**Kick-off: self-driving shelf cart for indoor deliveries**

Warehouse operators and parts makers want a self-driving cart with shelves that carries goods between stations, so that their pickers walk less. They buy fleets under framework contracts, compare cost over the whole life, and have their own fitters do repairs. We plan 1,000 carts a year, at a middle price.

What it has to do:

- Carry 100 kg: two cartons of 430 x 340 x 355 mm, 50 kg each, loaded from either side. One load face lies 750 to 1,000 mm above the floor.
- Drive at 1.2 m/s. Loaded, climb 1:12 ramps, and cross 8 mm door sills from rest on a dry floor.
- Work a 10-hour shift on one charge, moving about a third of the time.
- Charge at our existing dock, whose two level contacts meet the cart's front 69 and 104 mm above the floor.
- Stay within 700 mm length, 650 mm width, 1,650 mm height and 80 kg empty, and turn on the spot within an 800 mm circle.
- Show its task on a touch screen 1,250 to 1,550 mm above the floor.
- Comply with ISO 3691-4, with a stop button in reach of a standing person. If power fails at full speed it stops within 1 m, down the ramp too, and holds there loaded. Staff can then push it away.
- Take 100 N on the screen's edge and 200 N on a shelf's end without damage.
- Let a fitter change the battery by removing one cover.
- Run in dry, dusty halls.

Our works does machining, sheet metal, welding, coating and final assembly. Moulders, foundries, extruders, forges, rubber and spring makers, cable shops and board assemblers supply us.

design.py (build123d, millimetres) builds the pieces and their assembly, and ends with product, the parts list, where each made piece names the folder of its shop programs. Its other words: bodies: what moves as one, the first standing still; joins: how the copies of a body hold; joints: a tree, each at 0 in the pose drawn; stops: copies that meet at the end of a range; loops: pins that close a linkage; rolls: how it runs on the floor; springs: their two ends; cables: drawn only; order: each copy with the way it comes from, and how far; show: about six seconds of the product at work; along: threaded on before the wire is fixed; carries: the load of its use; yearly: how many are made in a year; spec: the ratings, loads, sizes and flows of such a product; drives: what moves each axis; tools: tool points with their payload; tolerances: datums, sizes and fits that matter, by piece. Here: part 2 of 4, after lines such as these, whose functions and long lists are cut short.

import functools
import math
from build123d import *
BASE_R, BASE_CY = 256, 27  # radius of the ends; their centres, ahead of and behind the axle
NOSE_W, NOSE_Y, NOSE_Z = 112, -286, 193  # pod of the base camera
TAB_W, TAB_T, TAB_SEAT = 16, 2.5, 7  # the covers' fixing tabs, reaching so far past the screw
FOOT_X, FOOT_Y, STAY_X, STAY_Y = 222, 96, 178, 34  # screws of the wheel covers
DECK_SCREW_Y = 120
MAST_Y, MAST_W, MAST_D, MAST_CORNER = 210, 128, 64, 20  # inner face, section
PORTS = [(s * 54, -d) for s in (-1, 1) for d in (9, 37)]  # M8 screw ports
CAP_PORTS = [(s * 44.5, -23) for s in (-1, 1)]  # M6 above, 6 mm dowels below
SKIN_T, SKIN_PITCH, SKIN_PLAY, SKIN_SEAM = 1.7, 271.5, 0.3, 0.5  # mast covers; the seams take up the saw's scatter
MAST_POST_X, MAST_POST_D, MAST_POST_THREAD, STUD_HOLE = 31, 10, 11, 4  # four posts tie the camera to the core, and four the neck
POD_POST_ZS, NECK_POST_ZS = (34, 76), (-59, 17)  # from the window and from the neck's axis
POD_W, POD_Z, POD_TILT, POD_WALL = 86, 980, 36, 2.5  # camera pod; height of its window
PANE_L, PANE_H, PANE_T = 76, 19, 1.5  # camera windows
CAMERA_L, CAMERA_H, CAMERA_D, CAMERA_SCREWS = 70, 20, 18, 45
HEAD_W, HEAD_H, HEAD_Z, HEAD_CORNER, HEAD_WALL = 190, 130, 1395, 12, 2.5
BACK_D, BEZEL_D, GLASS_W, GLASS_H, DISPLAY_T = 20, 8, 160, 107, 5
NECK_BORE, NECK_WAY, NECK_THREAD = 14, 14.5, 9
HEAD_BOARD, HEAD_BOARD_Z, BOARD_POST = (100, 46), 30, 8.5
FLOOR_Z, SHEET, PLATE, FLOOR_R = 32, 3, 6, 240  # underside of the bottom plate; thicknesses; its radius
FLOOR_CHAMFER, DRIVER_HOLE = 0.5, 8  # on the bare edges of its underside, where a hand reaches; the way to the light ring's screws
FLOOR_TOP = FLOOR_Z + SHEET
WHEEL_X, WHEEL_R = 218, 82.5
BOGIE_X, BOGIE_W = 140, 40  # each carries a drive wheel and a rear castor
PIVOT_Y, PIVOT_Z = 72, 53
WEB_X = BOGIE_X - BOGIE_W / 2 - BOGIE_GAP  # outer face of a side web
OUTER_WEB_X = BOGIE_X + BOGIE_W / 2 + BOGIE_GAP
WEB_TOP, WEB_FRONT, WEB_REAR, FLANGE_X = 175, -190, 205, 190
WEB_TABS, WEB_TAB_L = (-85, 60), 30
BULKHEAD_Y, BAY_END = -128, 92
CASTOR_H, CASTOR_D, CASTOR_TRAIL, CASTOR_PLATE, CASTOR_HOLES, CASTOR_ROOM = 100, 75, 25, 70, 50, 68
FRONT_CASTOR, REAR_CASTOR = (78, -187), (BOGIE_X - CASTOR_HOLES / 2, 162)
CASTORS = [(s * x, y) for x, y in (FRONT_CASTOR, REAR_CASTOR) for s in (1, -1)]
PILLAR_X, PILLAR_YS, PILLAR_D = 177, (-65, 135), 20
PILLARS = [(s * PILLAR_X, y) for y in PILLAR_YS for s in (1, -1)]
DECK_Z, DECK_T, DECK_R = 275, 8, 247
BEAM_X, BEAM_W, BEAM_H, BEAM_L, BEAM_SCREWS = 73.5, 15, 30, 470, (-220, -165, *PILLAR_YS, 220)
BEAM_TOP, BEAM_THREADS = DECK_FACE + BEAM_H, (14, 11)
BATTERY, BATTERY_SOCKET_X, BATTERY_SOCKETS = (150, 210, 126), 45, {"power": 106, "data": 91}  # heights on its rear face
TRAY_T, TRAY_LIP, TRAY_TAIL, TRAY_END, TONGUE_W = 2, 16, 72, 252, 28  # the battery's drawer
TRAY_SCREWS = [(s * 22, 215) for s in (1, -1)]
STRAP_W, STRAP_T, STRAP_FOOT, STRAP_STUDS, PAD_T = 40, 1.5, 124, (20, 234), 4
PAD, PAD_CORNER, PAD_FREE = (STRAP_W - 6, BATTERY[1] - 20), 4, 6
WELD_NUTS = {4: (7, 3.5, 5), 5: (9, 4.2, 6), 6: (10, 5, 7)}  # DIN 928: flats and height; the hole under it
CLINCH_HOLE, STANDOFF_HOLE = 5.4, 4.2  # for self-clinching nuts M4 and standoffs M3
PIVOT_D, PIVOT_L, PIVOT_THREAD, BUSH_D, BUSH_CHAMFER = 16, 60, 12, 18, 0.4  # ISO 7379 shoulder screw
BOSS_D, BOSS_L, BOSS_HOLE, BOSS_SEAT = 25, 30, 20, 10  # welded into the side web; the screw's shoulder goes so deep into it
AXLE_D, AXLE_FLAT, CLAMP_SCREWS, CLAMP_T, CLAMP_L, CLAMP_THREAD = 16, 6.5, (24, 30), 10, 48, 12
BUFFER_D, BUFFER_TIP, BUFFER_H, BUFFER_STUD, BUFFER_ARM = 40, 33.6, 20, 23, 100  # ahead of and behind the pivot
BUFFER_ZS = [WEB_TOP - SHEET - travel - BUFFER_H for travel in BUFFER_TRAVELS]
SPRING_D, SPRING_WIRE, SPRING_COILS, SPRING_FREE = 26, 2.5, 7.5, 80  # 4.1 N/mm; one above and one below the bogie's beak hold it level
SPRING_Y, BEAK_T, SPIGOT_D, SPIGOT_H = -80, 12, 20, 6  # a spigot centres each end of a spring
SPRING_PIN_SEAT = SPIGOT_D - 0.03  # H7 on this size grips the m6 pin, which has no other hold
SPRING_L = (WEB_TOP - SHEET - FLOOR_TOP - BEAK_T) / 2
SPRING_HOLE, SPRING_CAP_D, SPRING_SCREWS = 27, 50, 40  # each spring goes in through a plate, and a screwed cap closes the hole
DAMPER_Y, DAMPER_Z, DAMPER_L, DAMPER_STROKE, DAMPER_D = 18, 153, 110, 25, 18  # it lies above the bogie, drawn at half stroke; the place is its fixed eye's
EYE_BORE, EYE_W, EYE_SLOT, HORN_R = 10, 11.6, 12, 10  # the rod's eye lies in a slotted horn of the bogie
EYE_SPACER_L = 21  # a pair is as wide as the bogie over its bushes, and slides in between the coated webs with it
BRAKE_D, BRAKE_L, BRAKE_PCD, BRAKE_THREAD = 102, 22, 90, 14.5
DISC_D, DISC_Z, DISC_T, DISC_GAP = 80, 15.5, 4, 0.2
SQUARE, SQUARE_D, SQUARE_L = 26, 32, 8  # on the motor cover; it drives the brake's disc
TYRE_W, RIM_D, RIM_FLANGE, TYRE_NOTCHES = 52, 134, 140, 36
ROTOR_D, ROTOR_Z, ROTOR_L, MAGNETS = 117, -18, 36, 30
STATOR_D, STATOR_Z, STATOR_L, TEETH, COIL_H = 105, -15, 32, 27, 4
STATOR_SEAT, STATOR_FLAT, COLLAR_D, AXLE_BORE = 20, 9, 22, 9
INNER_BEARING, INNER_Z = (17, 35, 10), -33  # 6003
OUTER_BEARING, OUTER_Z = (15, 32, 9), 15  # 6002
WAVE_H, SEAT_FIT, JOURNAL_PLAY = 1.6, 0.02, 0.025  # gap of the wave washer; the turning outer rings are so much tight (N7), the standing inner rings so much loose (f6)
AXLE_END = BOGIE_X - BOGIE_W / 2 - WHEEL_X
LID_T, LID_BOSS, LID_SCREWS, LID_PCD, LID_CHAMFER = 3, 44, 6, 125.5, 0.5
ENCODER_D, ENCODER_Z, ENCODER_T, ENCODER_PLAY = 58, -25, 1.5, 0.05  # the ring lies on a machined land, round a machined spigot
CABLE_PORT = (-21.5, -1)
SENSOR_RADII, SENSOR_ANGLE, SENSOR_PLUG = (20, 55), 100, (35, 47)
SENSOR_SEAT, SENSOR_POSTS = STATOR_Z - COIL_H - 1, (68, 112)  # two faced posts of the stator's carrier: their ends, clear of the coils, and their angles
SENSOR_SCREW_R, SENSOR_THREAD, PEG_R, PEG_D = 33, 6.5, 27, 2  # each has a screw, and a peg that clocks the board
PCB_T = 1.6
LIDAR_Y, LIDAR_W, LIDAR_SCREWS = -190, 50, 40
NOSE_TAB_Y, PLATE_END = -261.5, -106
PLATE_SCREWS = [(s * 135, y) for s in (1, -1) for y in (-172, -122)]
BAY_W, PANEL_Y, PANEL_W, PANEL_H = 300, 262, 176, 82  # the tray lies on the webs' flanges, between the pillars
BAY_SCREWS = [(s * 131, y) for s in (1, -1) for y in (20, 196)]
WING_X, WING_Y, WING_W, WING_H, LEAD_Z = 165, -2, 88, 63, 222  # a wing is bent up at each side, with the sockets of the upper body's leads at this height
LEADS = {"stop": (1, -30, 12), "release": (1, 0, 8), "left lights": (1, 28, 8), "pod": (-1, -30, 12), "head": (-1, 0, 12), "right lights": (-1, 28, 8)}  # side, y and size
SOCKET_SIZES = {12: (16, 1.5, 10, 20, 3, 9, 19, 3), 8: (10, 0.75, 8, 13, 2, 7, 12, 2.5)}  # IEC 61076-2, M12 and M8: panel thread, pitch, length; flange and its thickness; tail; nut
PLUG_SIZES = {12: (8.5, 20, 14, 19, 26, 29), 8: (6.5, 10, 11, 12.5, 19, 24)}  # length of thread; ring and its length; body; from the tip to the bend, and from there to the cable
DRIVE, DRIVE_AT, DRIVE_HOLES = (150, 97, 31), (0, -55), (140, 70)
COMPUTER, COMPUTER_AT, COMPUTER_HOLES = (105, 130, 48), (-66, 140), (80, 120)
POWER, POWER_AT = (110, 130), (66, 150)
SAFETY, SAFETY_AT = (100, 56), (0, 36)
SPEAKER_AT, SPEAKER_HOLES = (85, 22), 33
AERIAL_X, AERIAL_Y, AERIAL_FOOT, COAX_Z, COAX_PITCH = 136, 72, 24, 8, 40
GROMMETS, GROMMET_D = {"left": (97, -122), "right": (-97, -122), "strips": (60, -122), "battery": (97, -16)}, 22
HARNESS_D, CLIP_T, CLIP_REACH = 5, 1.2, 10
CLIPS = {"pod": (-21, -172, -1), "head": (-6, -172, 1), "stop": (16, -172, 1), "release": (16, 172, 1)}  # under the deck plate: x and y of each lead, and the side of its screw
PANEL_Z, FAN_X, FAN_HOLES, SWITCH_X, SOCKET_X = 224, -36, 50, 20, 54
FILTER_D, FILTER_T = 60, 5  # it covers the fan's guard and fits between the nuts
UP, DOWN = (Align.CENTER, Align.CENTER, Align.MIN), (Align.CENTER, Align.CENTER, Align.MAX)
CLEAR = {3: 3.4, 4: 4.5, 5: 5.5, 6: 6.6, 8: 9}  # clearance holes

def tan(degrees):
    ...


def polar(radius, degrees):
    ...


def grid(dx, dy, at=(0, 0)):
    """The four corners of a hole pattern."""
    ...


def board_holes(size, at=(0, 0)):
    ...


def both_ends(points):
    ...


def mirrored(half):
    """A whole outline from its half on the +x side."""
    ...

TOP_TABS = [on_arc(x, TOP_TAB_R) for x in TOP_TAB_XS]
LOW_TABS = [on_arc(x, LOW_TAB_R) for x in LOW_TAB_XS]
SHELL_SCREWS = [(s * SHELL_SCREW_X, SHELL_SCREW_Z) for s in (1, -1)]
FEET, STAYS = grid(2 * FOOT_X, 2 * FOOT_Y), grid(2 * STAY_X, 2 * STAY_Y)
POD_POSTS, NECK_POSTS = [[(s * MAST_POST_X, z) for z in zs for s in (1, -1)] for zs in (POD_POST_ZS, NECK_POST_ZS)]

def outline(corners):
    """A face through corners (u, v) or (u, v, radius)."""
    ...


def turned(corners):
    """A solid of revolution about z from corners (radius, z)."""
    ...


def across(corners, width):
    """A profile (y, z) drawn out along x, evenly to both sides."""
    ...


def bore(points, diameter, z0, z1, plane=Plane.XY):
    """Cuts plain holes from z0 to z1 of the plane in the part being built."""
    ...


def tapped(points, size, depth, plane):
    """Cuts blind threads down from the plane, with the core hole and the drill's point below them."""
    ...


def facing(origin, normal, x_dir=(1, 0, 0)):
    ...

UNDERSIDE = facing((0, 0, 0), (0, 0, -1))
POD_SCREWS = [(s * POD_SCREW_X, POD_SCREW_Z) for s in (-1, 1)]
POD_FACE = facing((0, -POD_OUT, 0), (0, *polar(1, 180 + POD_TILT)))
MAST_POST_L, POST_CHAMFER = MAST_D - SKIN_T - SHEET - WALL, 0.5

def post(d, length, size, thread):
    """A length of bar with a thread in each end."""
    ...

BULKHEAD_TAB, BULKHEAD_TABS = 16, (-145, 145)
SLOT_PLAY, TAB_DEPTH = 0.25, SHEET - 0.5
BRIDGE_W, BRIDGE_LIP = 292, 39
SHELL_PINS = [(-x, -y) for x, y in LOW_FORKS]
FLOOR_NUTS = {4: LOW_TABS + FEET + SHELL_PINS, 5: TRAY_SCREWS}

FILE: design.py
FLANGE_NUTS = {4: STAYS + PLATE_SCREWS, 5: BAY_SCREWS}
BRAKE_WAYS = [(s * STAY_X, 0) for s in (1, -1)]
SPRINGS = [(s * BOGIE_X, SPRING_Y) for s in (1, -1)]
SPRING_CAP_HOLES = [(0, s * SPRING_SCREWS / 2) for s in (1, -1)]
SPRING_NUTS = [(x, y + dy) for x, y in SPRINGS for _, dy in SPRING_CAP_HOLES]


def notch_for(tabs, ends):
    """Cuts the plate's rim back from the roots of the shells' tabs."""
    with Locations(*[Rot(0, 0, 180 * end) * Pos(x, y - TAB_SEAT - 1) for end in range(ends) for x, y in tabs]):
        RectangleRounded(TAB_W + 4, 70, 1.5, align=(Align.CENTER, Align.MAX), mode=Mode.SUBTRACT)


def bottom_blank():
    (cx, cy), edge, wing = REAR_CASTOR, OUTER_WEB_X + PLATE + 1, SHELL_PINS[0][1] + TAB_SEAT + 1
    wheel_room = [(260, -84), (260, 76), (185, 76, 8), (185, 35, 6), (WEB_X + 0.5, 35, 6), (WEB_X + 0.5, -35, 6), (edge, -35, 6), (edge, -84, 8)]
    castor_room = [(cx - CASTOR_ROOM, 280), (cx - CASTOR_ROOM, cy - 30, 50), (cx - 30, cy - CASTOR_ROOM, 50), (cx + 30, cy - CASTOR_ROOM, 50), (187, 128, 10), (187, wing, 4), (260, wing), (260, 280)]
    with BuildPart() as plate:
        with BuildSketch() as flat:
            SlotCenterToCenter(2 * BASE_CY, 2 * FLOOR_R, rotation=90)
            for x, y in CASTORS[:2]:
                with Locations(Location((x, y), math.degrees(math.atan2(y + BASE_CY, x))) * Pos(50, 0)):
                    SlotCenterToCenter(100, 2 * CASTOR_ROOM, mode=Mode.SUBTRACT)
            for room in (wheel_room, castor_room):  # the driver reaches the clamps' and the pillars' screws through these
                add([outline([(s * c[0], *c[1:]) for c in room]) for s in (1, -1)], mode=Mode.SUBTRACT)
            rim = lambda v: abs(math.hypot(v.X, abs(v.Y) - BASE_CY) - FLOOR_R) < 0.01 and abs(v.Y) > BASE_CY + 1 and abs(v.X) > 1
            fillet(flat.vertices().filter_by(rim), 3)
            notch_for(LOW_TABS, 1)
            for x, t in ((WEB_X - SHEET / 2, SHEET), (OUTER_WEB_X + PLATE / 2, PLATE)):
                with Locations(*[(s * x, y) for s in (-1, 1) for y in (WEB_TABS if t == SHEET else OUTER_WEB_TABS)]):
                    Rectangle(t + SLOT_PLAY, (WEB_TAB_L if t == SHEET else BULKHEAD_TAB) + SLOT_PLAY, mode=Mode.SUBTRACT)
            with Locations(*[(x, BULKHEAD_Y - SHEET / 2) for x in BULKHEAD_TABS]):
                Rectangle(BULKHEAD_TAB + SLOT_PLAY, SHEET + SLOT_PLAY, mode=Mode.SUBTRACT)
        extrude(amount=SHEET)
        for size, points in FLOOR_NUTS.items():
            bore(points, WELD_NUTS[size][2], 0, SHEET)
        bore(SPRINGS, SPRING_HOLE, 0, SHEET)
        bore(SPRING_NUTS, WELD_NUTS[4][2], 0, SHEET)
        bore(TOP_TABS[::3], DRIVER_HOLE, 0, SHEET)  # the driver reaches the light ring's outer screws
    return plate.part


def bare_rims(plate):
    """The underside's outline, tab slots and driver holes; tabs, caps and screws cover its other holes."""
    under = plate.faces().sort_by(Axis.Z)[0]
    return [under.outer_wire(), *under.inner_wires().filter_by(lambda w: len(w.edges()) > 1 or math.isclose(2 * w.edge().radius, DRIVER_HOLE))]


def make_bottom_plate():
    with BuildPart() as plate:
        add(bottom_blank())
        chamfer([edge for rim in bare_rims(plate.part) for edge in rim.edges()], FLOOR_CHAMFER)
    return plate.part


OUTER_WEB_TABS, FLANGE_STEP = (-106, PIVOT_Y), 160  # behind the step the flange is narrower


def make_left_web():
    """Side web with its flange turned outward; its outer face lies on x = 0."""
    knee, ledge, wide, narrow = WEB_TOP - 2 * SHEET, CASTOR_H + PLATE, FLANGE_X - WEB_X, OUTER_WEB_X + PLATE + 1 - WEB_X
    on_flange = lambda points: [(x - WEB_X, y) for x, y in points if x > 0]
    with BuildPart() as web:
        with BuildSketch(Plane.XZ.offset(-WEB_REAR)):
            add(outline([(-SHEET, knee - 1), (0, knee - 1), (0, WEB_TOP - SHEET, SHEET), (wide, WEB_TOP - SHEET), (wide, WEB_TOP), (-SHEET, WEB_TOP, 2 * SHEET)]))
        extrude(amount=WEB_REAR - WEB_FRONT)
        extrude(outline([(-SHEET, WEB_FRONT), (32, WEB_FRONT, 10), (wide, -110, 20), (wide, FLANGE_STEP - 12, 6), (narrow, FLANGE_STEP + 2, 6), (narrow, WEB_REAR, 12), (-SHEET, WEB_REAR)]),
                amount=WEB_TOP, mode=Mode.INTERSECT)
        with BuildSketch(Plane.YZ):  # the rear castor swings under its tail
            add(outline([(BULKHEAD_Y, FLOOR_TOP), (BAY_END, FLOOR_TOP), (BAY_END, 90, 20), (BAY_END + 24, ledge + 14, 20), (WEB_REAR, ledge + 14, 12), (WEB_REAR, knee),
                         (WEB_FRONT, knee), (WEB_FRONT, ledge), (BULKHEAD_Y, ledge)]))
            with Locations(*[(y, FLOOR_TOP) for y in WEB_TABS]):
                Rectangle(WEB_TAB_L, 2 * TAB_DEPTH)
            with Locations((PIVOT_Y, PIVOT_Z)):
                Circle(BOSS_HOLE / 2, mode=Mode.SUBTRACT)
            with Locations((DAMPER_Y, DAMPER_Z)):
                Circle(WELD_NUTS[6][2] / 2, mode=Mode.SUBTRACT)
            with Locations((0, WHEEL_R)):  # the motor cable swings here
                SlotOverall(38, 28, rotation=90, mode=Mode.SUBTRACT)
            with Locations((-75, 125), (50, 125)):
                SlotOverall(50, 30, mode=Mode.SUBTRACT)
        extrude(amount=-SHEET)
        for points, d in ((PILLARS, CLEAR[8]), (BRAKE_WAYS, NECK_BORE), (SPRINGS, SPRING_HOLE), (SPRING_NUTS, WELD_NUTS[4][2]),
                          *[(points, WELD_NUTS[size][2]) for size, points in FLANGE_NUTS.items()]):
            bore(on_flange(points), d, WEB_TOP - SHEET, WEB_TOP)
    return web.part


def make_right_web():
    with BuildPart() as web:
        add(make_left_web())
        mirror(about=Plane.YZ, mode=Mode.REPLACE)
    return web.part


def make_bulkhead():
    """Drawn flat: y is the height above the floor. The battery tray's tongue goes into the notch in its middle."""
    end, x, notch, high = OUTER_WEB_X + PLATE + 5, FRONT_CASTOR[0], TONGUE_W / 2 + 0.5, FLOOR_TOP + TRAY_T + 0.6
    with BuildPart() as plate:
        with BuildSketch():
            add(outline(mirrored([(notch, high), (notch, FLOOR_TOP), (x - 36, FLOOR_TOP), (x - 36, 66, 12), (x + 36, 66, 12), (x + 36, FLOOR_TOP), (end, FLOOR_TOP), (end, CASTOR_H, 3)])))
            with Locations(*[(x, FLOOR_TOP) for x in BULKHEAD_TABS]):
                Rectangle(BULKHEAD_TAB, 2 * TAB_DEPTH)
        extrude(amount=SHEET)
    return plate.part


def make_outer_web():
    """Drawn flat: x runs along the robot, y is the height above the floor. It props the flange, arches over the brake and bears the pivot."""
    top, swing = WEB_TOP - SHEET, math.degrees(math.atan2(PIVOT_Y, WHEEL_R - PIVOT_Z))
    with BuildPart() as web:
        with BuildSketch():
            add(outline([(BULKHEAD_Y, FLOOR_TOP), (-40, FLOOR_TOP), (-40, WHEEL_R), (38, WHEEL_R), (38, FLOOR_TOP), (BAY_END, FLOOR_TOP), (BAY_END, 115, 20), (FLANGE_STEP, top - 20, 6), (FLANGE_STEP, top), (BULKHEAD_Y, top)]))
            with Locations((0, WHEEL_R)):
                SlotCenterToCenter(15, BRAKE_D + 6, rotation=swing, mode=Mode.SUBTRACT)
            with Locations((-91, 102)):
                SlotOverall(96, 40, rotation=90, mode=Mode.SUBTRACT)
            with Locations(*[(y, FLOOR_TOP) for y in OUTER_WEB_TABS]):
                Rectangle(BULKHEAD_TAB, 2 * TAB_DEPTH)
        extrude(amount=PLATE)
        bore([(PIVOT_Y, PIVOT_Z)], PIVOT_D, 0, PLATE)
        bore([(DAMPER_Y, DAMPER_Z)], CLEAR[6], 0, PLATE)
    return web.part


BOSS_NOSE = [(BOSS_HOLE / 2 - 0.6, 0), (BOSS_HOLE / 2 - 0.1, -0.5), (BOSS_HOLE / 2 - 0.1, -SHEET), (BOSS_D / 2, -SHEET)]
BOSS_BORE = [(PIVOT_D / 2 + 0.4, 0), (PIVOT_D / 2, -0.4), (PIVOT_D / 2, -BOSS_SEAT), (PIVOT_THREAD / 2, -BOSS_SEAT)]


def make_pivot_boss():
    """Its face lies on z = 0, flush with the side web's. The bore carries the pivot screw's shoulder, which is drawn onto its floor with 35 N m."""
    c = POST_CHAMFER
    return turned(BOSS_NOSE + [(BOSS_D / 2, c - BOSS_L), (BOSS_D / 2 - c, -BOSS_L), (PIVOT_THREAD / 2, -BOSS_L)] + BOSS_BORE[::-1])


def castor_screws(castor):
    return [p for s in (1, -1) for p in grid(CASTOR_HOLES, CASTOR_HOLES, (s * castor[0], castor[1]))]


def make_front_bridge():
    with BuildPart() as plate:
        extrude(outline(mirrored([(BRIDGE_W / 2, BULKHEAD_Y, 3), (BRIDGE_W / 2, FRONT_CASTOR[1] - BRIDGE_LIP, 18)])), amount=PLATE)
        bore(castor_screws(FRONT_CASTOR), 6, 0, PLATE)
        bore(grid(LIDAR_SCREWS, LIDAR_SCREWS, (0, LIDAR_Y)), 12, 0, PLATE)  # the driver reaches the lidar's screws
    return plate.part


UNIT_SCREWS = grid(*DRIVE_HOLES, DRIVE_AT) + grid(*COMPUTER_HOLES, COMPUTER_AT)
STANDOFFS = board_holes(POWER, POWER_AT) + board_holes(SAFETY, SAFETY_AT)
SPEAKER_SCREWS = grid(SPEAKER_HOLES, SPEAKER_HOLES, SPEAKER_AT)
FAN_SCREWS = grid(FAN_HOLES, FAN_HOLES, (FAN_X, PANEL_Z))


def bend_up(plate, y, top, width, place=Location()):
    """Turns up an end of the plate being built, with its outer face at y of the place."""
    way = -math.copysign(1, y)
    inner, root = y + way * SHEET, y + way * (2 * SHEET + 1)
    add(place * across([(root, 0), (root, SHEET), (inner, SHEET, SHEET), (inner, top), (y, top), (y, 0, 2 * SHEET)], width))
    fillet(plate.edges().filter_by(lambda e: abs(e.center().Z - top) < 0.01 and abs(e.length - SHEET) < 0.01), 4)


def make_lidar_plate():
    """It stays on the chassis, with a tab bent up for the base camera."""
    nose_w, half = 68, PLATE_SCREWS[0][0] + 11
    with BuildPart() as plate:
        extrude(outline(mirrored([(nose_w / 2, NOSE_TAB_Y + 2 * SHEET), (nose_w / 2, -222, 15), (half, -184, 10), (half, PLATE_END, 6)])), amount=SHEET)
        bend_up(plate, NOSE_TAB_Y, NOSE_Z + 8 - WEB_TOP, nose_w)
        for points, d in ((PLATE_SCREWS, CLEAR[4]), ([GROMMETS[way] for way in ("left", "right", "strips")], GROMMET_D), (grid(LIDAR_SCREWS, LIDAR_SCREWS, (0, LIDAR_Y)), CLEAR[3])):
            bore(points, d, 0, SHEET)
        bore([(s * CAMERA_SCREWS / 2, NOSE_Z) for s in (-1, 1)], CLEAR[3], -SHEET, 0, facing((0, NOSE_TAB_Y, -WEB_TOP), (0, -1, 0)))
    return plate.part


def make_electronics_tray():
    """It is screwed down and wired from above, before the upper body goes on. Its end is bent up as the rear panel, and a wing at each side."""
    half, shoulder, panel = BAY_W / 2, 222, facing((0, PANEL_Y, -WEB_TOP), (0, -1, 0))
    neck, root, (start, end) = BOGIE_X - SPRING_CAP_D / 2 - 4, WING_X - 2 * SHEET, (WING_Y - WING_W / 2, WING_Y + WING_W / 2)
    with BuildPart() as plate:
        extrude(outline(mirrored([(neck, PLATE_END + 1, 6), (neck, start, 10), (root, start), (root, end), (half, end, 3), (half, shoulder - 16, 10), (half - 16, shoulder, 10),
                                  (PANEL_W / 2, shoulder, 6), (PANEL_W / 2, PANEL_Y - 2 * SHEET)])), amount=SHEET)
        bend_up(plate, PANEL_Y, PANEL_H, PANEL_W)
        for angle in (90, -90):
            bend_up(plate, WING_X, WING_H, WING_W, Location((0, WING_Y), angle))
        for side, y, size in LEADS.values():
            bore([(y, LEAD_Z - WEB_TOP)], SOCKET_SIZES[size][0] + 0.2, side * WING_X, side * (WING_X - SHEET), Plane.YZ)
        for points, d in ((BAY_SCREWS, CLEAR[5]), ([GROMMETS["battery"]], GROMMET_D), ([SPEAKER_AT], 34), (UNIT_SCREWS, CLINCH_HOLE), (STANDOFFS, STANDOFF_HOLE), (SPEAKER_SCREWS, 3)):
            bore(points, d, 0, SHEET)
        for points, d in ((FAN_SCREWS + SHELL_SCREWS, CLINCH_HOLE), ([(SWITCH_X, PANEL_Z)], 19.2), ([(SOCKET_X, PANEL_Z)], 12.2)):
            bore(points, d, 0, SHEET, panel)
        with BuildSketch(panel):  # finger guard of the fan
            for k, length in enumerate((36, 50, 54, 50, 36), -2):
                with Locations((FAN_X + 10.5 * k, PANEL_Z)):
                    SlotOverall(length, 7.5, rotation=90)
        extrude(amount=SHEET, mode=Mode.SUBTRACT)
    return plate.part


PILLAR_L, PILLAR_THREAD = DECK_Z - WEB_TOP, 24


def make_pillar():
    return post(PILLAR_D, PILLAR_L, 8, PILLAR_THREAD)


MAST_SCREWS = both_ends([(x, y - MAST_Y) for x, y in PORTS])
DOWELS = both_ends([(x, y - MAST_Y) for x, y in CAP_PORTS])
DOWEL_PLAY, RING_HOLE = 6.1, 3.8  # the second is wide for M3: the light ring's length scatters
CLIP_SCREWS = [(x + way * CLIP_REACH, y) for x, y, way in CLIPS.values()]
BEAM_HOLES = [(s * BEAM_X, y) for s in (1, -1) for y in BEAM_SCREWS]


def make_deck_plate():
    with BuildPart() as plate:
        with BuildSketch():
            SlotCenterToCenter(2 * BASE_CY, 2 * DECK_R, rotation=90)
            notch_for(TOP_TABS, 2)
            with Locations((0, 55)):
                RectangleRounded(100, 180, 20, mode=Mode.SUBTRACT)
            with Locations((-152, 35), (152, 35)):
                RectangleRounded(110, 120, 25, mode=Mode.SUBTRACT)
            with Locations(*both_ends([(0, MAST_Y + 24)])):  # the leads of mast and column
                RectangleRounded(60, 36, 10, mode=Mode.SUBTRACT)
            with Locations(*DOWELS[1::2]):
                SlotOverall(9, 6.3, mode=Mode.SUBTRACT)
        extrude(amount=DECK_T)
        for points, d in ((PILLARS + MAST_SCREWS, CLEAR[8]), (BEAM_HOLES, CLEAR[6]), (DOWELS[::2], DOWEL_PLAY), (both_ends(TOP_TABS), RING_HOLE), (CLIP_SCREWS, 4)):
            bore(points, d, 0, DECK_T)
    return plate.part


def make_deck_beam():
    with BuildPart() as beam:
        Box(BEAM_W, BEAM_L, BEAM_H, align=UP)
        tapped([(0, -y) for y in BEAM_SCREWS], 6, BEAM_THREADS[0], UNDERSIDE)
        tapped([(0, s * DECK_SCREW_Y) for s in (-1, 1)], 4, BEAM_THREADS[1], Plane.XY.offset(BEAM_H))
    return beam.part


def make_battery_tray():
    """A drawer: its tongue goes into the bulkhead, and the end of its tail is turned up as a handle."""
    x, y, t, tongue = BATTERY[0] / 2, BATTERY[1] / 2, TRAY_T, BULKHEAD_Y - SHEET
    nose, handle = STRAP_W / 2 + 2, 40
    with BuildPart() as tray:
        extrude(outline(mirrored([(TONGUE_W / 2 - 5, tongue - 10, 3), (TONGUE_W / 2, tongue - 2), (TONGUE_W / 2, BULKHEAD_Y + 1), (nose, BULKHEAD_Y + 1, 2), (nose, -y, 6), (x, -y, 6), (x, y, 10),
                                  (TRAY_TAIL / 2, y, 10), (TRAY_TAIL / 2, TRAY_END - 2 * t)])), amount=t)
        with BuildSketch(Plane.XZ):
            add(outline(mirrored([(x + 2 * t, 0, 2 * t), (x + 2 * t, TRAY_LIP), (x + t, TRAY_LIP), (x + t, t, t)])))
        extrude(amount=y - 20, both=True)
        add(across([(TRAY_END - 2 * t - 1, 0), (TRAY_END, 0, 2 * t), (TRAY_END, handle), (TRAY_END - t, handle), (TRAY_END - t, t, t), (TRAY_END - 2 * t - 1, t)], TRAY_TAIL))
        fillet(tray.edges().filter_by(Axis.Y).group_by(Axis.Z)[-1], 8)
        with BuildSketch(Plane.XZ.offset(-TRAY_END)):
            with Locations((0, handle - 18)):
                SlotOverall(TRAY_TAIL - 14, 20)
        extrude(amount=t, mode=Mode.SUBTRACT)
        bore(TRAY_SCREWS, CLEAR[5], 0, t)
        bore(grid(*STRAP_STUDS), 4, 0, t)  # for self-clinching studs M4
    return tray.part


def make_battery_strap():
    y, z, t = BATTERY[1] / 2 + 0.5, BATTERY[2] + PAD_T, STRAP_T
    with BuildPart() as strap:
        add(across(mirrored([(y, z, t), (y, 0, 2 * t), (STRAP_FOOT, 0), (STRAP_FOOT, t), (y + t, t, t), (y + t, z + t, 2 * t)]), STRAP_W))
        bore(grid(*STRAP_STUDS), CLEAR[4], 0, t)
    return strap.part


def make_battery_pad():
    """Foam, drawn at its free thickness: the strap squeezes it by a third."""
    with BuildPart() as pad:
        with BuildSketch():
            RectangleRounded(*PAD, PAD_CORNER)
        extrude(amount=PAD_FREE)
    return pad.part


# ================================================================ Bogies and brakes
# Heights on a bogie count from the axle.
PIVOT, SOLE, TAIL, CROWNS = (PIVOT_Y, PIVOT_Z - WHEEL_R), 0.5 - AXLE_FLAT, CASTOR_H + PLATE - WHEEL_R, [z - WHEEL_R for z in BUFFER_ZS]
BUFFER_YS, BUFFER_SEAT, TAIL_END, KEEL = (PIVOT_Y - BUFFER_ARM, PIVOT_Y + BUFFER_ARM), BUFFER_D / 2 + 2, REAR_CASTOR[1] + CASTOR_PLATE / 2, PIVOT[1] - 16
BEAK, BEAK_END, CHIN, BACK = FLOOR_TOP + SPRING_L - WHEEL_R, SPRING_Y - SPRING_D / 2 - 4, -BRAKE_PCD / 2 - 11, 25  # the beak's underside and tip; the face below it; the top between the buffers
HORN = (DAMPER_Y + DAMPER_L, DAMPER_Z - WHEEL_R)
BOGIE_PROFILE = [(BUFFER_YS[0] - BUFFER_SEAT, CROWNS[0], 2), (BUFFER_YS[0] - BUFFER_SEAT, BEAK + BEAK_T, 9), (BEAK_END, BEAK + BEAK_T, 2), (BEAK_END, BEAK, 2), (CHIN, BEAK, 9), (CHIN, SOLE, 6), (32, SOLE, 10),
                 (PIVOT_Y - 15, KEEL, 14), (PIVOT_Y + 12, KEEL, 14), (118, TAIL, 10), (TAIL_END, TAIL, 3), (TAIL_END, CROWNS[1], 3), (HORN[0] + HORN_R, CROWNS[1], 9),
                 *[(HORN[0] + s * HORN_R, HORN[1] + HORN_R, 9) for s in (1, -1)], (HORN[0] - HORN_R, 50, 20), (PIVOT_Y + 15, BACK, 30), (10, BACK, 12), (BUFFER_YS[0] + BUFFER_SEAT, CROWNS[0], 2)]
BRAKE_HOLES = [(s * BRAKE_PCD / 2, 0) for s in (1, -1)]
TOOLING_HOLES = [(-30, 16), (62, 5), (153, 42)]  # it is bolted down through these while its outline is milled
PAD_HOLES = grid(CASTOR_HOLES, CASTOR_HOLES)  # the first two are tapped; the others' screws go on into the bogie
BOGIE_THREADS = [*[([(0, y)], 8, BUFFER_STUD + 2, Plane.XY.offset(crown)) for y, crown in zip(BUFFER_YS, CROWNS)],
                 (grid(*CLAMP_SCREWS), 6, CLAMP_THREAD, facing((0, 0, SOLE), (0, 0, -1))),
                 ([(0, y - REAR_CASTOR[1]) for x, y in PAD_HOLES[2:]], 6, 13.5, facing((0, 0, TAIL), (0, 0, -1))),
                 *[(BRAKE_HOLES, 5, BRAKE_THREAD, facing((s * BOGIE_W / 2, 0, 0), (s, 0, 0), (0, s, 0))) for s in (1, -1)]]  # in both flanks: it fits either side


def make_bogie():
    """The origin is on the drive wheel's axle; pivot and castor lie toward +y."""
    with BuildPart() as bogie:
        add(across(BOGIE_PROFILE, BOGIE_W))
        bore([(0, 0)], AXLE_D, -BOGIE_W / 2, BOGIE_W / 2, Plane.YZ)  # H7; the axle's flat stands out below
        bore([PIVOT], BUSH_D, -BOGIE_W / 2, BOGIE_W / 2, Plane.YZ)  # H7 for the bushes
        bore(TOOLING_HOLES, CLEAR[6], -BOGIE_W / 2, BOGIE_W / 2, Plane.YZ)
        bore([HORN], EYE_BORE, -BOGIE_W / 2, BOGIE_W / 2, Plane.YZ)  # H7 for the damper's pin
        chamfer(bogie.edges().filter_by(GeomType.CIRCLE).filter_by(lambda e: abs(e.radius - BUSH_D / 2) < 0.01 and e.is_closed), BUSH_CHAMFER)
        with Locations((0, HORN[0], CROWNS[1])):
            Box(EYE_SLOT, 4 * HORN_R, 3 * HORN_R, align=UP, mode=Mode.SUBTRACT)
        bore([(0, SPRING_Y)], SPRING_PIN_SEAT, BEAK, BEAK + BEAK_T)  # for the pin that centres both springs
        for thread in BOGIE_THREADS:
            tapped(*thread)
    return bogie.part


def make_bogie_spring():
    return hoop(SPRING_D - 2 * SPRING_WIRE, SPRING_D, 0, SPRING_L)


SPRING_CAP = [(SPIGOT_D / 2 - 2, SHEET + SPIGOT_H), (SPIGOT_D / 2, SHEET + SPIGOT_H - 2), (SPIGOT_D / 2, SHEET), (SPRING_HOLE / 2 - 0.6, SHEET), (SPRING_HOLE / 2 - 0.2, SHEET - 0.4),
              (SPRING_HOLE / 2 - 0.2, 0), (SPRING_CAP_D / 2, 0)]


def make_spring_cap():
    """Its flange bears on z = 0, outside the plate; the step above fills the plate's hole and seats the spring."""
    with BuildPart() as cap:
        add(turned([(0, SHEET + SPIGOT_H), *SPRING_CAP, (SPRING_CAP_D / 2, -SHEET), (0, -SHEET)]))
        bore(SPRING_CAP_HOLES, CLEAR[4], -SHEET, 0)
    return cap.part


# The damper lies along y, its eyes' bores along x; each of its two parts has its origin in its eye.
DAMPER_ROD, DAMPER_TUBE = (6, 75), (12, 76)  # diameter and length; the tube's ends


def damper_eye():
    with BuildPart() as eye:
        Cylinder(DAMPER_D / 2, EYE_W, rotation=(0, 90, 0))
        bore([(0, 0)], EYE_BORE + 0.05, -EYE_W, EYE_W, Plane.YZ)
    return eye.part

def make_damper_tube():
    r, rod, (start, end), floor = DAMPER_D / 2, DAMPER_ROD[0] / 2, DAMPER_TUBE, DAMPER_L - DAMPER_ROD[1] - DAMPER_STROKE / 2
    with BuildPart() as tube:
        add(damper_eye())
        with Locations(Rot(-90, 0, 0)):
            add(turned([(0, r - 2), (4, r - 2), (4, start), (r, start, 3), (r, end, 1.5), (rod + 0.05, end), (rod + 0.05, floor), (0, floor)]))
    return tube.part


def make_damper_rod():
    with BuildPart() as rod:
        add(damper_eye())
        with Locations((0, 2 - DAMPER_D / 2, 0)):
            Cylinder(DAMPER_ROD[0] / 2, DAMPER_ROD[1] + 2 - DAMPER_D / 2, rotation=(90, 0, 0), align=UP)
    return rod.part


def make_damper_spacer():
    """Two meet on z = 0, in the fixed eye; the screw, at 8 N m, draws the side web in and clamps them."""
    r, end = EYE_BORE / 2, EYE_SPACER_L
    return turned([(3.2, 0), (r - 0.4, 0), (r, 0.4), (r, EYE_SLOT / 2), (7, EYE_SLOT / 2), (7, end), (3.2, end)])


def make_axle_clamp():
    """Bears on the axle's flat, 0.5 clear of the bogie; its screws are drawn to 4 N m."""
    with BuildPart() as clamp:
        Box(BOGIE_W, CLAMP_L, CLAMP_T, align=UP)
        bore(grid(*CLAMP_SCREWS), CLEAR[6], 0, CLAMP_T)
    return clamp.part


def make_castor_pad():
    with BuildPart() as pad:
        with BuildSketch():
            RectangleRounded(CASTOR_PLATE, CASTOR_PLATE, 6)
        extrude(amount=PLATE)
        bore(PAD_HOLES[:2], 6, 0, PLATE)
        bore(PAD_HOLES[2:], CLEAR[6], 0, PLATE)
    return pad.part


def make_brake_body():
    """Coil, springs and armature lie on z = 0; the end plate stands on three spacers."""
    plate = DISC_Z + DISC_T + DISC_GAP
    with BuildPart() as body:
        add(hoop(SQUARE_D + 2, BRAKE_D, 0, DISC_Z - DISC_GAP))
        with Locations(*BRAKE_HOLES, (0, BRAKE_PCD / 2)):
            Cylinder(4.5, plate, align=UP)
        add(hoop(LID_BOSS + 4, BRAKE_D, plate, BRAKE_L))
        bore(BRAKE_HOLES, 5.3, 0, BRAKE_L)
    return body.part


def make_brake_disc():
    """It floats on the motor cover's square."""
    with BuildPart() as disc:
        with BuildSketch(Plane.XY.offset(DISC_Z)):
            Circle(DISC_D / 2)
            RectangleRounded(SQUARE + 0.2, SQUARE + 0.2, 2, mode=Mode.SUBTRACT)
        extrude(amount=DISC_T)
    return disc.part


# ================================================================ Hub motor
INNER_FACE, OUTER_END = INNER_Z + INNER_BEARING[2], OUTER_Z + OUTER_BEARING[2]
COVER_SEAT_R, DRUM_SEAT_R, WAVE_Z = (INNER_BEARING[1] - SEAT_FIT) / 2, (OUTER_BEARING[1] - SEAT_FIT) / 2, OUTER_Z - WAVE_H
SHANK_R, JOURNAL_R, TIP_R = AXLE_D / 2 - 0.02, (INNER_BEARING[0] - JOURNAL_PLAY) / 2, (OUTER_BEARING[0] - JOURNAL_PLAY) / 2  # f7 in the bogie; the bearings slide on by hand
STATOR_SEAT_R = STATOR_SEAT / 2 + 0.02
AXLE_PROFILE = [(SHANK_R - 0.5, AXLE_END), (SHANK_R, AXLE_END + 0.5), (SHANK_R, INNER_Z - 2.5), (JOURNAL_R, INNER_Z - 1.5), (JOURNAL_R, INNER_FACE),
                (COLLAR_D / 2, INNER_FACE), (COLLAR_D / 2, 0), (STATOR_SEAT_R, 0), (STATOR_SEAT_R, WAVE_Z - 0.3), (STATOR_SEAT / 2 - 0.28, WAVE_Z),
                (TIP_R, WAVE_Z), (TIP_R, OUTER_END - 0.5), (TIP_R - 0.5, OUTER_END)]
AXLE_BORE_END, PORT_W = -7, 8


def make_axle():
    """Hollow, with a flat for the clamp and one for the stator; the cable leaves through the port between them."""
    b = AXLE_BORE / 2
    with BuildPart() as axle:
        add(turned([(b, AXLE_END), *AXLE_PROFILE, (0, OUTER_END), (0, AXLE_BORE_END + b / tan(59)), (b, AXLE_BORE_END)]))
        for flat, z, length in ((AXLE_FLAT, AXLE_END, BOGIE_W), (STATOR_FLAT, 0, OUTER_Z)):
            with Locations((0, -flat, z)):
                Box(COLLAR_D, 5, length, align=(Align.CENTER, Align.MAX, Align.MIN), mode=Mode.SUBTRACT)
        with BuildSketch(Plane.XZ):
            with Locations((0, sum(CABLE_PORT) / 2)):
                SlotOverall(CABLE_PORT[1] - CABLE_PORT[0], PORT_W, rotation=90)
        extrude(amount=COLLAR_D, mode=Mode.SUBTRACT)
    return axle.part


LID_HOLES = [polar(LID_PCD / 2, 360 / LID_SCREWS * k) for k in range(LID_SCREWS)]
HALF_TYRE, ROTOR_END, DRUM_FACE, DRUM_FLOOR, LID_THREAD = TYRE_W / 2, ROTOR_Z + ROTOR_L, TYRE_W / 2 + 2, OUTER_END, 11
DRUM_OUTSIDE = [(RIM_D / 2 - 0.8, -HALF_TYRE), (RIM_D / 2, 0.8 - HALF_TYRE), (RIM_D / 2, HALF_TYRE), (RIM_FLANGE / 2, HALF_TYRE)]
DRUM_BORE = [(ROTOR_D / 2 + 0.5, -HALF_TYRE), (ROTOR_D / 2, 0.5 - HALF_TYRE), (ROTOR_D / 2, ROTOR_END), (55, ROTOR_END)]
DRUM_SEAT = [(DRUM_SEAT_R + 0.5, OUTER_Z), (DRUM_SEAT_R, OUTER_Z + 0.5), (DRUM_SEAT_R, DRUM_FLOOR), (12.5, DRUM_FLOOR)]
DRUM_WEB = [(54.5, DRUM_FACE - 3.5, 2), (21.5, DRUM_FACE - 3.5, 2), (21, OUTER_Z)]
DRUM_CROWN = [(RIM_FLANGE / 2, DRUM_FACE), (25, DRUM_FACE), (21, DRUM_FACE + 2.5), (0, DRUM_FACE + 2.5), (0, DRUM_FLOOR + 2), (12, DRUM_FLOOR + 2)]


def make_drum():
    with BuildPart() as drum:
        add(turned(DRUM_OUTSIDE + DRUM_CROWN + DRUM_SEAT[::-1] + DRUM_WEB[::-1] + DRUM_BORE[::-1]))
        tapped(LID_HOLES, 4, LID_THREAD, facing((0, 0, -HALF_TYRE), (0, 0, -1)))
    return drum.part


LID_BACK, LID_END, PILOT_R, LID_HOLE_R = -HALF_TYRE - LID_T, INNER_Z - 2.5, ROTOR_D / 2 - 0.05, 9
SQUARE_END, SPIGOT_R = LID_END - SQUARE_L, (LID_BOSS - ENCODER_PLAY) / 2
LID_NOSE = [(SQUARE_D / 2 - 1, SQUARE_END), (SQUARE_D / 2, SQUARE_END + 1), (SQUARE_D / 2, LID_END), (LID_BOSS / 2, LID_END)]
LID_OUTSIDE = [(LID_BOSS / 2 + 3, LID_BACK), (RIM_FLANGE / 2 - LID_CHAMFER, LID_BACK), (RIM_FLANGE / 2, LID_BACK + LID_CHAMFER)]
LID_PILOT = [(PILOT_R - 0.5, INNER_FACE), (PILOT_R, INNER_FACE - 0.5), (PILOT_R, -HALF_TYRE), (RIM_FLANGE / 2 - LID_CHAMFER, -HALF_TYRE), (RIM_FLANGE / 2, -HALF_TYRE - LID_CHAMFER)]
LID_LAND = [(SPIGOT_R, INNER_FACE), (SPIGOT_R, ENCODER_Z), (ENCODER_D / 2 + 1, ENCODER_Z)]
LID_WEB = [(ENCODER_D / 2 + 2, -HALF_TYRE), (55, -HALF_TYRE), (55.3, INNER_FACE)]
LID_SEAT = [(COVER_SEAT_R + 0.5, INNER_FACE), (COVER_SEAT_R, INNER_FACE - 0.5), (COVER_SEAT_R, INNER_Z), (14.5, INNER_Z), (14.5, INNER_Z - 1), (LID_HOLE_R, INNER_Z - 1), (LID_HOLE_R, SQUARE_END)]


def make_motor_cover():
    with BuildPart() as cover:
        add(turned(LID_NOSE + LID_OUTSIDE + LID_PILOT[::-1] + LID_WEB[::-1] + LID_LAND[::-1] + LID_SEAT))
        with BuildSketch(Plane.XY.offset(SQUARE_END)):
            Circle(LID_BOSS / 2)
            Rectangle(SQUARE, SQUARE, mode=Mode.SUBTRACT)
        extrude(amount=SQUARE_L, mode=Mode.SUBTRACT)
        bore(LID_HOLES, CLEAR[4], LID_BACK, -HALF_TYRE)
    return cover.part


def make_tyre():
    r, h = RIM_D / 2 + 0.03, HALF_TYRE
    half = [(r, h), (WHEEL_R - 0.6, h, 7), (WHEEL_R, 4)]
    with BuildPart() as tyre:
        add(turned(half + [(c[0], -c[1], *c[2:]) for c in half[::-1]]))
        for way in (1, -1):  # shoulder notches
            with BuildSketch(facing((0, 0, way * 10), (0, 0, way))):
                with PolarLocations(WHEEL_R + 1, TYRE_NOTCHES):
                    Rectangle(7, 3)
            extrude(amount=h, mode=Mode.SUBTRACT)
    return tyre.part


COIL_R, TOOTH_W, CARRIER_R = (37, 49.5), 4.4, 31
SENSOR_SCREWS, PEGS = [[polar(r, angle) for angle in SENSOR_POSTS] for r in (SENSOR_SCREW_R, PEG_R)]


def make_stator():
    """Bought lamination stack on its die-cast carrier, which the axle's flat clocks and its collar seats."""
    with BuildPart() as stator:
        with BuildSketch(Plane.XY.offset(STATOR_Z)):
            Circle(STATOR_D / 2)
            Circle(COIL_R[1] + 0.5, mode=Mode.SUBTRACT)
            with PolarLocations(STATOR_D / 2, TEETH, start_angle=180 / TEETH):
                Rectangle(8, 2, mode=Mode.SUBTRACT)
            with PolarLocations(43, TEETH):
                Rectangle(16, TOOTH_W)
            Circle(COIL_R[0] - 1)
            Circle(CARRIER_R, mode=Mode.SUBTRACT)
        extrude(amount=STATOR_L)
        with BuildSketch():
            Circle(CARRIER_R)
            with PolarLocations(22.5, 3, start_angle=30):
                SlotOverall(18, 9, rotation=90, mode=Mode.SUBTRACT)
        extrude(amount=2.5)
        Cylinder(14, WAVE_Z - 0.5, align=UP)
        with BuildSketch():
            Circle(STATOR_SEAT / 2)
            with Locations((0, -STATOR_FLAT - 0.03)):
                Rectangle(STATOR_SEAT, 5, align=(Align.CENTER, Align.MAX), mode=Mode.SUBTRACT)
        extrude(amount=OUTER_Z, mode=Mode.SUBTRACT)
        with BuildSketch():
            with Locations(*[Location(polar((SENSOR_SCREW_R + PEG_R) / 2, angle), angle) for angle in SENSOR_POSTS]):
                SlotCenterToCenter(SENSOR_SCREW_R - PEG_R, 5.9)
        extrude(amount=SENSOR_SEAT)
        with Locations(*[(x, y, SENSOR_SEAT) for x, y in PEGS]):
            add(turned([(0, 0), (PEG_D / 2, 0), (PEG_D / 2, -PCB_T), (PEG_D / 2 - 0.3, -PCB_T - 0.3), (0, -PCB_T - 0.3)]))
        bore(SENSOR_SCREWS, 3, SENSOR_SEAT, SENSOR_SEAT + SENSOR_THREAD)
    return stator.part


def make_stator_winding():
    with BuildPart() as coil:
        with BuildSketch(facing((COIL_R[0], 0, STATOR_Z + STATOR_L / 2), (1, 0, 0), (0, 1, 0))):
            RectangleRounded(8, STATOR_L + 2 * COIL_H, 3)
            Rectangle(TOOTH_W, STATOR_L, mode=Mode.SUBTRACT)
        extrude(amount=COIL_R[1] - COIL_R[0])
    with BuildPart() as winding:
        with PolarLocations(0, TEETH):
            add(coil.part)
        add(hoop(2 * COIL_R[0] - 1, 2 * COIL_R[0] + 3, STATOR_Z - 3, STATOR_Z))  # wires from coil to coil
    return winding.part


def make_magnet_ring():
    inner = STATOR_D / 2 + 0.5
    with BuildPart() as ring:
        with BuildSketch(Plane.XY.offset(ROTOR_Z)):
            Circle(ROTOR_D / 2 - 0.03)
            Circle(inner, mode=Mode.SUBTRACT)
            with PolarLocations(inner, MAGNETS):
                Rectangle(5, 1, mode=Mode.SUBTRACT)
        extrude(amount=ROTOR_L)
    return ring.part


def hoop(inner, outer, z0, z1):
    return turned([(inner / 2, z0), (outer / 2, z0), (outer / 2, z1), (inner / 2, z1)])


def make_encoder_ring():
    """Its pole pairs are 4 mm long, as the chip wants them, and pass 0.7 from it. The bore's chamfer leads it onto the spigot."""
    r, top = LID_BOSS / 2, ENCODER_Z + ENCODER_T
    return turned([(r + 0.5, ENCODER_Z), (ENCODER_D / 2, ENCODER_Z), (ENCODER_D / 2, top), (r, top), (r, ENCODER_Z + 0.5)])


def ball_row(size, play=0):
    """The path of a bearing's balls"""
    d, outside, w = size
    return Pos(0, 0, w / 2) * Torus((d + outside) / 4, 0.14 * (outside - d) + play, mode=Mode.PRIVATE)


def make_inner_ring(size):
    with BuildPart() as ring:
        add(hoop(size[0], size[0] + 0.32 * (size[1] - size[0]), 0, size[2]))
        add(ball_row(size, 0.02), mode=Mode.SUBTRACT)
    return ring.part


def make_outer_ring(size):
    """With the balls, and with the seals, which lie back from the faces."""
    d, outside, w = size
    lip, race = d / 2 + 0.16 * (outside - d) + 0.2, outside / 2 - 0.16 * (outside - d)
    with BuildPart() as ring:
        add(turned([(lip, 0.3), (race, 0.3), (race, 0), (outside / 2, 0), (outside / 2, w), (race, w), (race, w - 0.3), (lip, w - 0.3)]))
        add(ball_row(size))
    return ring.part


def make_wave_washer():
    """Between the axle's shoulder and the drum bearing's inner ring; drawn 0.3 higher than its gap, so that it presses."""
    t = 0.25
    wave = (WAVE_H - t + 0.3) / 2
    rim = lambda r: Edge.make_spline([(*polar(r, a), wave - 0.15 + wave * math.cos(math.radians(3 * a))) for a in range(0, 360, 10)], periodic=True)
    with BuildPart() as washer:
        extrude(Face.make_surface_from_curves(rim(7.7), rim(9.9)), amount=t, dir=(0, 0, 1))
    return washer.part


def make_sensor_board():
    """A sector about +y, screwed to the stator's two posts. Their pegs set its latches within 3 electrical degrees."""
    with BuildPart() as board:
        with BuildSketch():
            Circle(SENSOR_RADII[1])
            Circle(SENSOR_RADII[0], mode=Mode.SUBTRACT)
            add(outline([(0, 0), polar(100, 90 - SENSOR_ANGLE / 2), polar(100, 90 + SENSOR_ANGLE / 2)]), mode=Mode.INTERSECT)
        extrude(amount=PCB_T)
        bore(SENSOR_SCREWS, 3.2, 0, PCB_T)
        bore(PEGS, PEG_D + 0.1, 0, PCB_T)
    return board.part


# ================================================================ Boards and bought units
def circuit_board(size):
    with BuildPart() as board:
        with BuildSketch():
            RectangleRounded(*size, 3)
        extrude(amount=PCB_T)
        bore(board_holes(size), 3.2, 0, PCB_T)
    return board.part


def make_power_board():
    return circuit_board(POWER)


def make_head_board():
    return circuit_board(HEAD_BOARD)


def make_safety_board():
    return circuit_board(SAFETY)


BRACKET_T, BRACKET_W, CAMERA_FRONT = SHEET, 80, POD_WALL + PANE_T + 1
CAMERA_SEAT = POD_FACE.offset(-CAMERA_FRONT - CAMERA_D)


def make_camera_bracket():
    """In the pod's frame: one leg lies behind the mast cover and stands on four posts, the other carries the camera."""
    t, top = BRACKET_T, POD_POST_ZS[1] + 9
    toe = lambda back: tuple(CAMERA_SEAT.from_local_coords((0, -CAMERA_H / 2, -back)))[1:]
    knee = lambda back: (SKIN_T + back, toe(back)[1] + (toe(back)[0] - SKIN_T - back) / tan(POD_TILT))
    with BuildPart() as bracket:
        add(across([(SKIN_T, top), (*knee(0), 2 * t), toe(0), toe(t), (*knee(t), t), (SKIN_T + t, top)], BRACKET_W))
        bore(POD_SCREWS, CLEAR[3], -SKIN_T - t, -SKIN_T, Plane.XZ)
        bore(POD_POSTS, STUD_HOLE, -SKIN_T - t, -SKIN_T, Plane.XZ)  # for self-clinching studs M4
        bore([(s * CAMERA_SCREWS / 2, 0) for s in (-1, 1)], CLEAR[3], -t, 0, CAMERA_SEAT)
        with BuildSketch(CAMERA_SEAT):  # passes a USB type C plug's moulding, 12.35 x 6.5
            RectangleRounded(15, 9, 2)
        extrude(amount=-t, mode=Mode.SUBTRACT)
    return bracket.part


def make_depth_camera():
    """Its back lies on z = 0; it has two screw holes in the back."""
    with BuildPart() as camera:
        with BuildSketch():
            RectangleRounded(CAMERA_L, CAMERA_H, 6)
        extrude(amount=CAMERA_D)
        bore([(-24, 0), (-8, 0), (8, 0), (24, 0)], 8, CAMERA_D - 1, CAMERA_D)
        bore([(s * CAMERA_SCREWS / 2, 0) for s in (-1, 1)], 3, 0, 6)
    return camera.part


def make_lidar():
    with BuildPart() as lidar:
        with BuildSketch():
            RectangleRounded(LIDAR_W, LIDAR_W, 6)
        extrude(amount=31)
        add(turned([(0, 31), (23, 31), (23, 40), (21, 41), (23, 63), (23, 70, 3), (0, 70)]))
        with Locations((0, LIDAR_W / 2 + 3, 14)):  # socket
            Cylinder(5, 6, rotation=(90, 0, 0))
        bore(grid(LIDAR_SCREWS, LIDAR_SCREWS), 3, 0, 7)
    return lidar.part


SOCKET_H = 6
DRIVE_SOCKETS = {"left": (50, 38), "right": (-50, 38), "supply": (18, 38), "bus": (-14, 38)}
COMPUTER_SOCKETS = dict(zip(("base", "lidar", "bus", "head", "pod", "supply"), [(x, z) for z in (20, 34) for x in (-27, -12, 3)]))  # on its front face
COMPUTER_FACE = -COMPUTER_HOLES[1] / 2 + SOCKET_H


def finned_unit(size, holes, body, fins_y):
    """A housing on a mounting plate, with fins on top."""
    top = size[2] - SOCKET_H
    with BuildPart() as unit:
        with BuildSketch():
            RectangleRounded(*size[:2], 4)
        extrude(amount=3)
        Box(*body, top, align=UP)
        with Locations((0, fins_y, top)), GridLocations(8, 0, int(body[0] / 8), 1):
            Box(2, body[1] - 4 - 2 * abs(fins_y), SOCKET_H, align=UP)
        bore(grid(*holes), CLEAR[4], 0, 3)
    return unit.part


def make_motor_drive():
    with BuildPart() as unit:
        add(finned_unit(DRIVE, DRIVE_HOLES, (DRIVE_HOLES[0] - 12, DRIVE[1]), -10))
        with Locations(*[(x, y, DRIVE[2]) for x, y in DRIVE_SOCKETS.values()]):  # keyed sockets
            Box(13, 10, SOCKET_H, align=DOWN)
    return unit.part


def make_computer():
    with BuildPart() as unit:
        add(finned_unit(COMPUTER, COMPUTER_HOLES, (COMPUTER[0], -2 * COMPUTER_FACE), 0))
        with Locations(facing((0, COMPUTER_FACE, 0), (0, -1, 0))):
            with Locations(*COMPUTER_SOCKETS.values()):  # keyed sockets
                Box(13, 10, SOCKET_H, align=UP)
            with Locations((0, COAX_Z)), GridLocations(COAX_PITCH, 0, 2, 1):  # SMA sockets
                Cylinder(3.2, SOCKET_H, align=UP)
    return unit.part


def make_aerial():
    return turned([(0, 0), (AERIAL_FOOT / 2, 0), (AERIAL_FOOT / 2, 11, 2), (5, 14), (4, 80, 3), (0, 80)])


def make_battery():
    with BuildPart() as battery:
        Box(*BATTERY, align=UP)
        fillet(battery.edges().filter_by(Axis.Z), 6)
        for socket, size in (("power", (16, 9)), ("data", (10, 6))):  # XT60, and a keyed socket for the management board's CAN
            with Locations(facing((BATTERY_SOCKET_X, BATTERY[1] / 2, BATTERY_SOCKETS[socket]), (0, 1, 0))):
                Box(*size, SOCKET_H, align=UP)
    return battery.part


def make_display():
    """Its back lies on z = 0; the cover glass rises into the bezel."""
    with BuildPart() as display:
        Box(GLASS_W + 4, GLASS_H + 4, DISPLAY_T, align=UP)
        with BuildSketch():
            RectangleRounded(GLASS_W - 1.6, GLASS_H - 1.6, 1.5)
        extrude(amount=DISPLAY_T + HEAD_WALL - 0.5)
    return display.part


def make_speaker():
    """Face down on z = 0."""
    with BuildPart() as speaker:
        with BuildSketch():
            RectangleRounded(40, 40, 3.5)
        extrude(amount=2)
        add(turned([(0, 2), (18, 2), (15, 10), (15, 18), (0, 18)]))
        Cone(16.5, 5, 5, align=UP, mode=Mode.SUBTRACT)
        bore(grid(SPEAKER_HOLES, SPEAKER_HOLES), 3.2, 0, 2)
    return speaker.part


def make_fan_frame():
    with BuildPart() as frame:
        with BuildSketch():
            RectangleRounded(60, 60, 4)
            Circle(28.5, mode=Mode.SUBTRACT)
        extrude(amount=15)
        with BuildSketch():
            Circle(14.5)
            with PolarLocations(21.5, 3, start_angle=30):
                Rectangle(15.5, 3.8)
        extrude(amount=2.4)
        Cylinder(1.5, 10, align=UP)
        bore(grid(FAN_HOLES, FAN_HOLES), 4.3, 0, 15)
    return frame.part


def make_fan_rotor():
    with BuildPart() as rotor:
        with Locations((0, 0, 2.6)):
            Cylinder(14.5, 12, align=UP)
        with PolarLocations(20.5, 7), Locations(Location((0, 0, 8.6), (38, 0, 0))):
            Box(13, 14, 1)
        bore([(0, 0)], 3.1, 0, 10.1)
    return rotor.part


def make_fan_filter():
    """Open-cell foam with a self-adhesive back, stuck to the rim and the bars of the fan's guard."""
    r = FILTER_D / 2
    return turned([(0, 0), (r, 0), (r, FILTER_T), (0, FILTER_T)])


# Panel parts have the panel's front on z = 0.
def make_stop_body():
    with BuildPart() as body:
        add(turned([(0, -9.5), (8, -9.5), (8, 0), (10, 0), (10, 5, 1.2), (6.7, 5), (6.7, 0), (0, 0)]))
    return body.part


def make_stop_head():
    return turned([(0, 4.2), (6.55, 4.2), (6.55, 13), (15, 13, 1.5), (15, 27, 7), (0, 27)])


def make_stop_nut():
    return hoop(16, 20, -6, -2)


STOP_END = -34


def make_stop_contacts():
    with BuildPart() as contacts:
        with Locations((0, 0, -9.5)):
            Box(20, 20, 6, align=DOWN)
            with GridLocations(8.8, 0, 2, 1):
                Box(8.5, 17.8, 18.5, align=DOWN)
        with Locations((0, 0, STOP_END)), GridLocations(8.8, 13.3, 2, 2):
            Box(2.8, 0.5, 6, align=UP)
    return contacts.part


def snap_sleeve(hole, panel):
    """A flange on z = 0, with six barbed fingers that pass the panel."""
    r, end = hole / 2, -panel - 6
    with BuildPart() as sleeve:
        add(turned([(r - 1.2, 1.5), (r + 2, 1.5, 1), (r + 2, 0), (r - 0.02, 0), (r - 0.02, -panel), (r + 0.4, -panel - 0.1), (r - 0.5, end), (r - 1.2, end)]))
        with Locations((0, 0, -0.5)), PolarLocations(r, 6):
            Box(4, 1.8, -end, align=DOWN, mode=Mode.SUBTRACT)
    return sleeve.part


RELEASE_END, RELEASE_TRAVEL = -33, 2.5


def make_release_button():
    with BuildPart() as body:
        add(turned([(0, -26), (7, -26), (7, -15), (8, -15), (8, 0), (9, 0), (9, 1.2), (8.2, 2), (6.1, 2), (6.1, -0.6 - RELEASE_TRAVEL), (0, -0.6 - RELEASE_TRAVEL)]))
        with Locations((0, 0, RELEASE_END)), GridLocations(4, 0, 3, 1):
            Box(0.5, 2.8, 7, align=UP)
    return body.part


def make_release_plunger():
    return turned([(0, -0.5), (6, -0.5), (6, 2.3, 0.25), (0, 2.3)])


def make_release_button_nut():
    return hex_nut(16, 18, 3, -5)


def make_power_button():
    return turned([(0, -24), (8, -24), (8, -14), (9.5, -14), (9.5, 0), (11, 0), (10, 2), (7.6, 2), (7.6, -5), (0, -5)])


def make_power_plunger():
    return turned([(0, -3), (7.5, -3), (7.5, 2.5, 0.5), (0, 2.5)])


def hex_nut(thread, flats, height, z=0):
    with BuildPart() as nut:
        with BuildSketch(Plane.XY.offset(z)):
            RegularPolygon(flats / 2, 6, major_radius=False)
            Circle(thread / 2, mode=Mode.SUBTRACT)
        extrude(amount=height)
    return nut.part


def make_power_button_nut():
    return hex_nut(19, 22, 3, -SHEET - 3)


def make_charge_socket():
    with BuildPart() as socket:
        add(turned([(0, -14), (6, -14), (6, 0), (6.9, 0), (6.9, 2), (3.15, 2), (3.15, -8), (1.2, -8), (1.2, 1), (0, 1)]))
        with Locations((0, -2, -14), (0, 2, -14)):
            Box(2.2, 0.4, 4.5, align=DOWN)
    return socket.part


def make_charge_socket_nut():
    return hex_nut(12, 14, 4, -SHEET - 4)


# A lead's socket is fitted from behind, with its flange's seat on z = 0; its plug has its tip on z = 0, and its cable leaves along +y. Contacts and keys are left off
def make_lead_socket(size):
    thread, _, length, flange, t, tail = SOCKET_SIZES[size][:6]
    r = thread / 2
    return turned([(0, -tail), (r, -tail), (r, -t), (flange / 2, -t), (flange / 2, 0), (r, 0), (r, length - 0.4), (r - 0.4, length), (size / 2, length), (size / 2, 1), (0, 1)])


def make_lead_nut(size):
    return hex_nut(SOCKET_SIZES[size][0], *SOCKET_SIZES[size][6:])


def make_lead_plug(size):
    reach, ring, ring_end, body, bend, arm = PLUG_SIZES[size]
    r = body / 2
    with BuildPart() as plug:
        add(turned([(0, 0), (size / 2 - 0.4, 0), (size / 2, 0.4), (size / 2, reach), (ring / 2, reach), (ring / 2, ring_end), (r, ring_end), (r, bend + r, 0.8 * r), (0, bend + r)]))
        with Locations((0, 0, bend)):
            Cylinder(r - 0.8, arm, rotation=(-90, 0, 0), align=UP)
    return plug.part


def make_ring_terminal():
    with BuildPart() as terminal:
        with BuildSketch():
            Circle(3.3)
            Rectangle(7, 3.4, align=(Align.MIN, Align.CENTER))
            Circle(1.6, mode=Mode.SUBTRACT)
        extrude(amount=0.8)
        with Locations((11, 0, 2.4)):
            Cylinder(2.3, 10, rotation=(0, 90, 0))
    return terminal.part


def make_grommet():
    return snap_sleeve(GROMMET_D, SHEET)


# A castor has its plate's top on z = 0; the wheel trails toward +y.
CASTOR_AXLE, CASTOR_CROWN = CASTOR_D / 2 - CASTOR_H, -11.5


def make_castor_plate():
    with BuildPart() as plate:
        with BuildSketch():
            RectangleRounded(CASTOR_PLATE, CASTOR_PLATE, 6)
        extrude(amount=-2.5)
        add(turned([(0, -2.5), (19, -2.5), (23, -6.9), (5, -6.9), (5, -14.1), (8, -14.1), (6, -16.5), (0, -16.5)]))  # upper race and king pin
        bore(grid(CASTOR_HOLES, CASTOR_HOLES), CLEAR[6], -3, 0)
    return plate.part
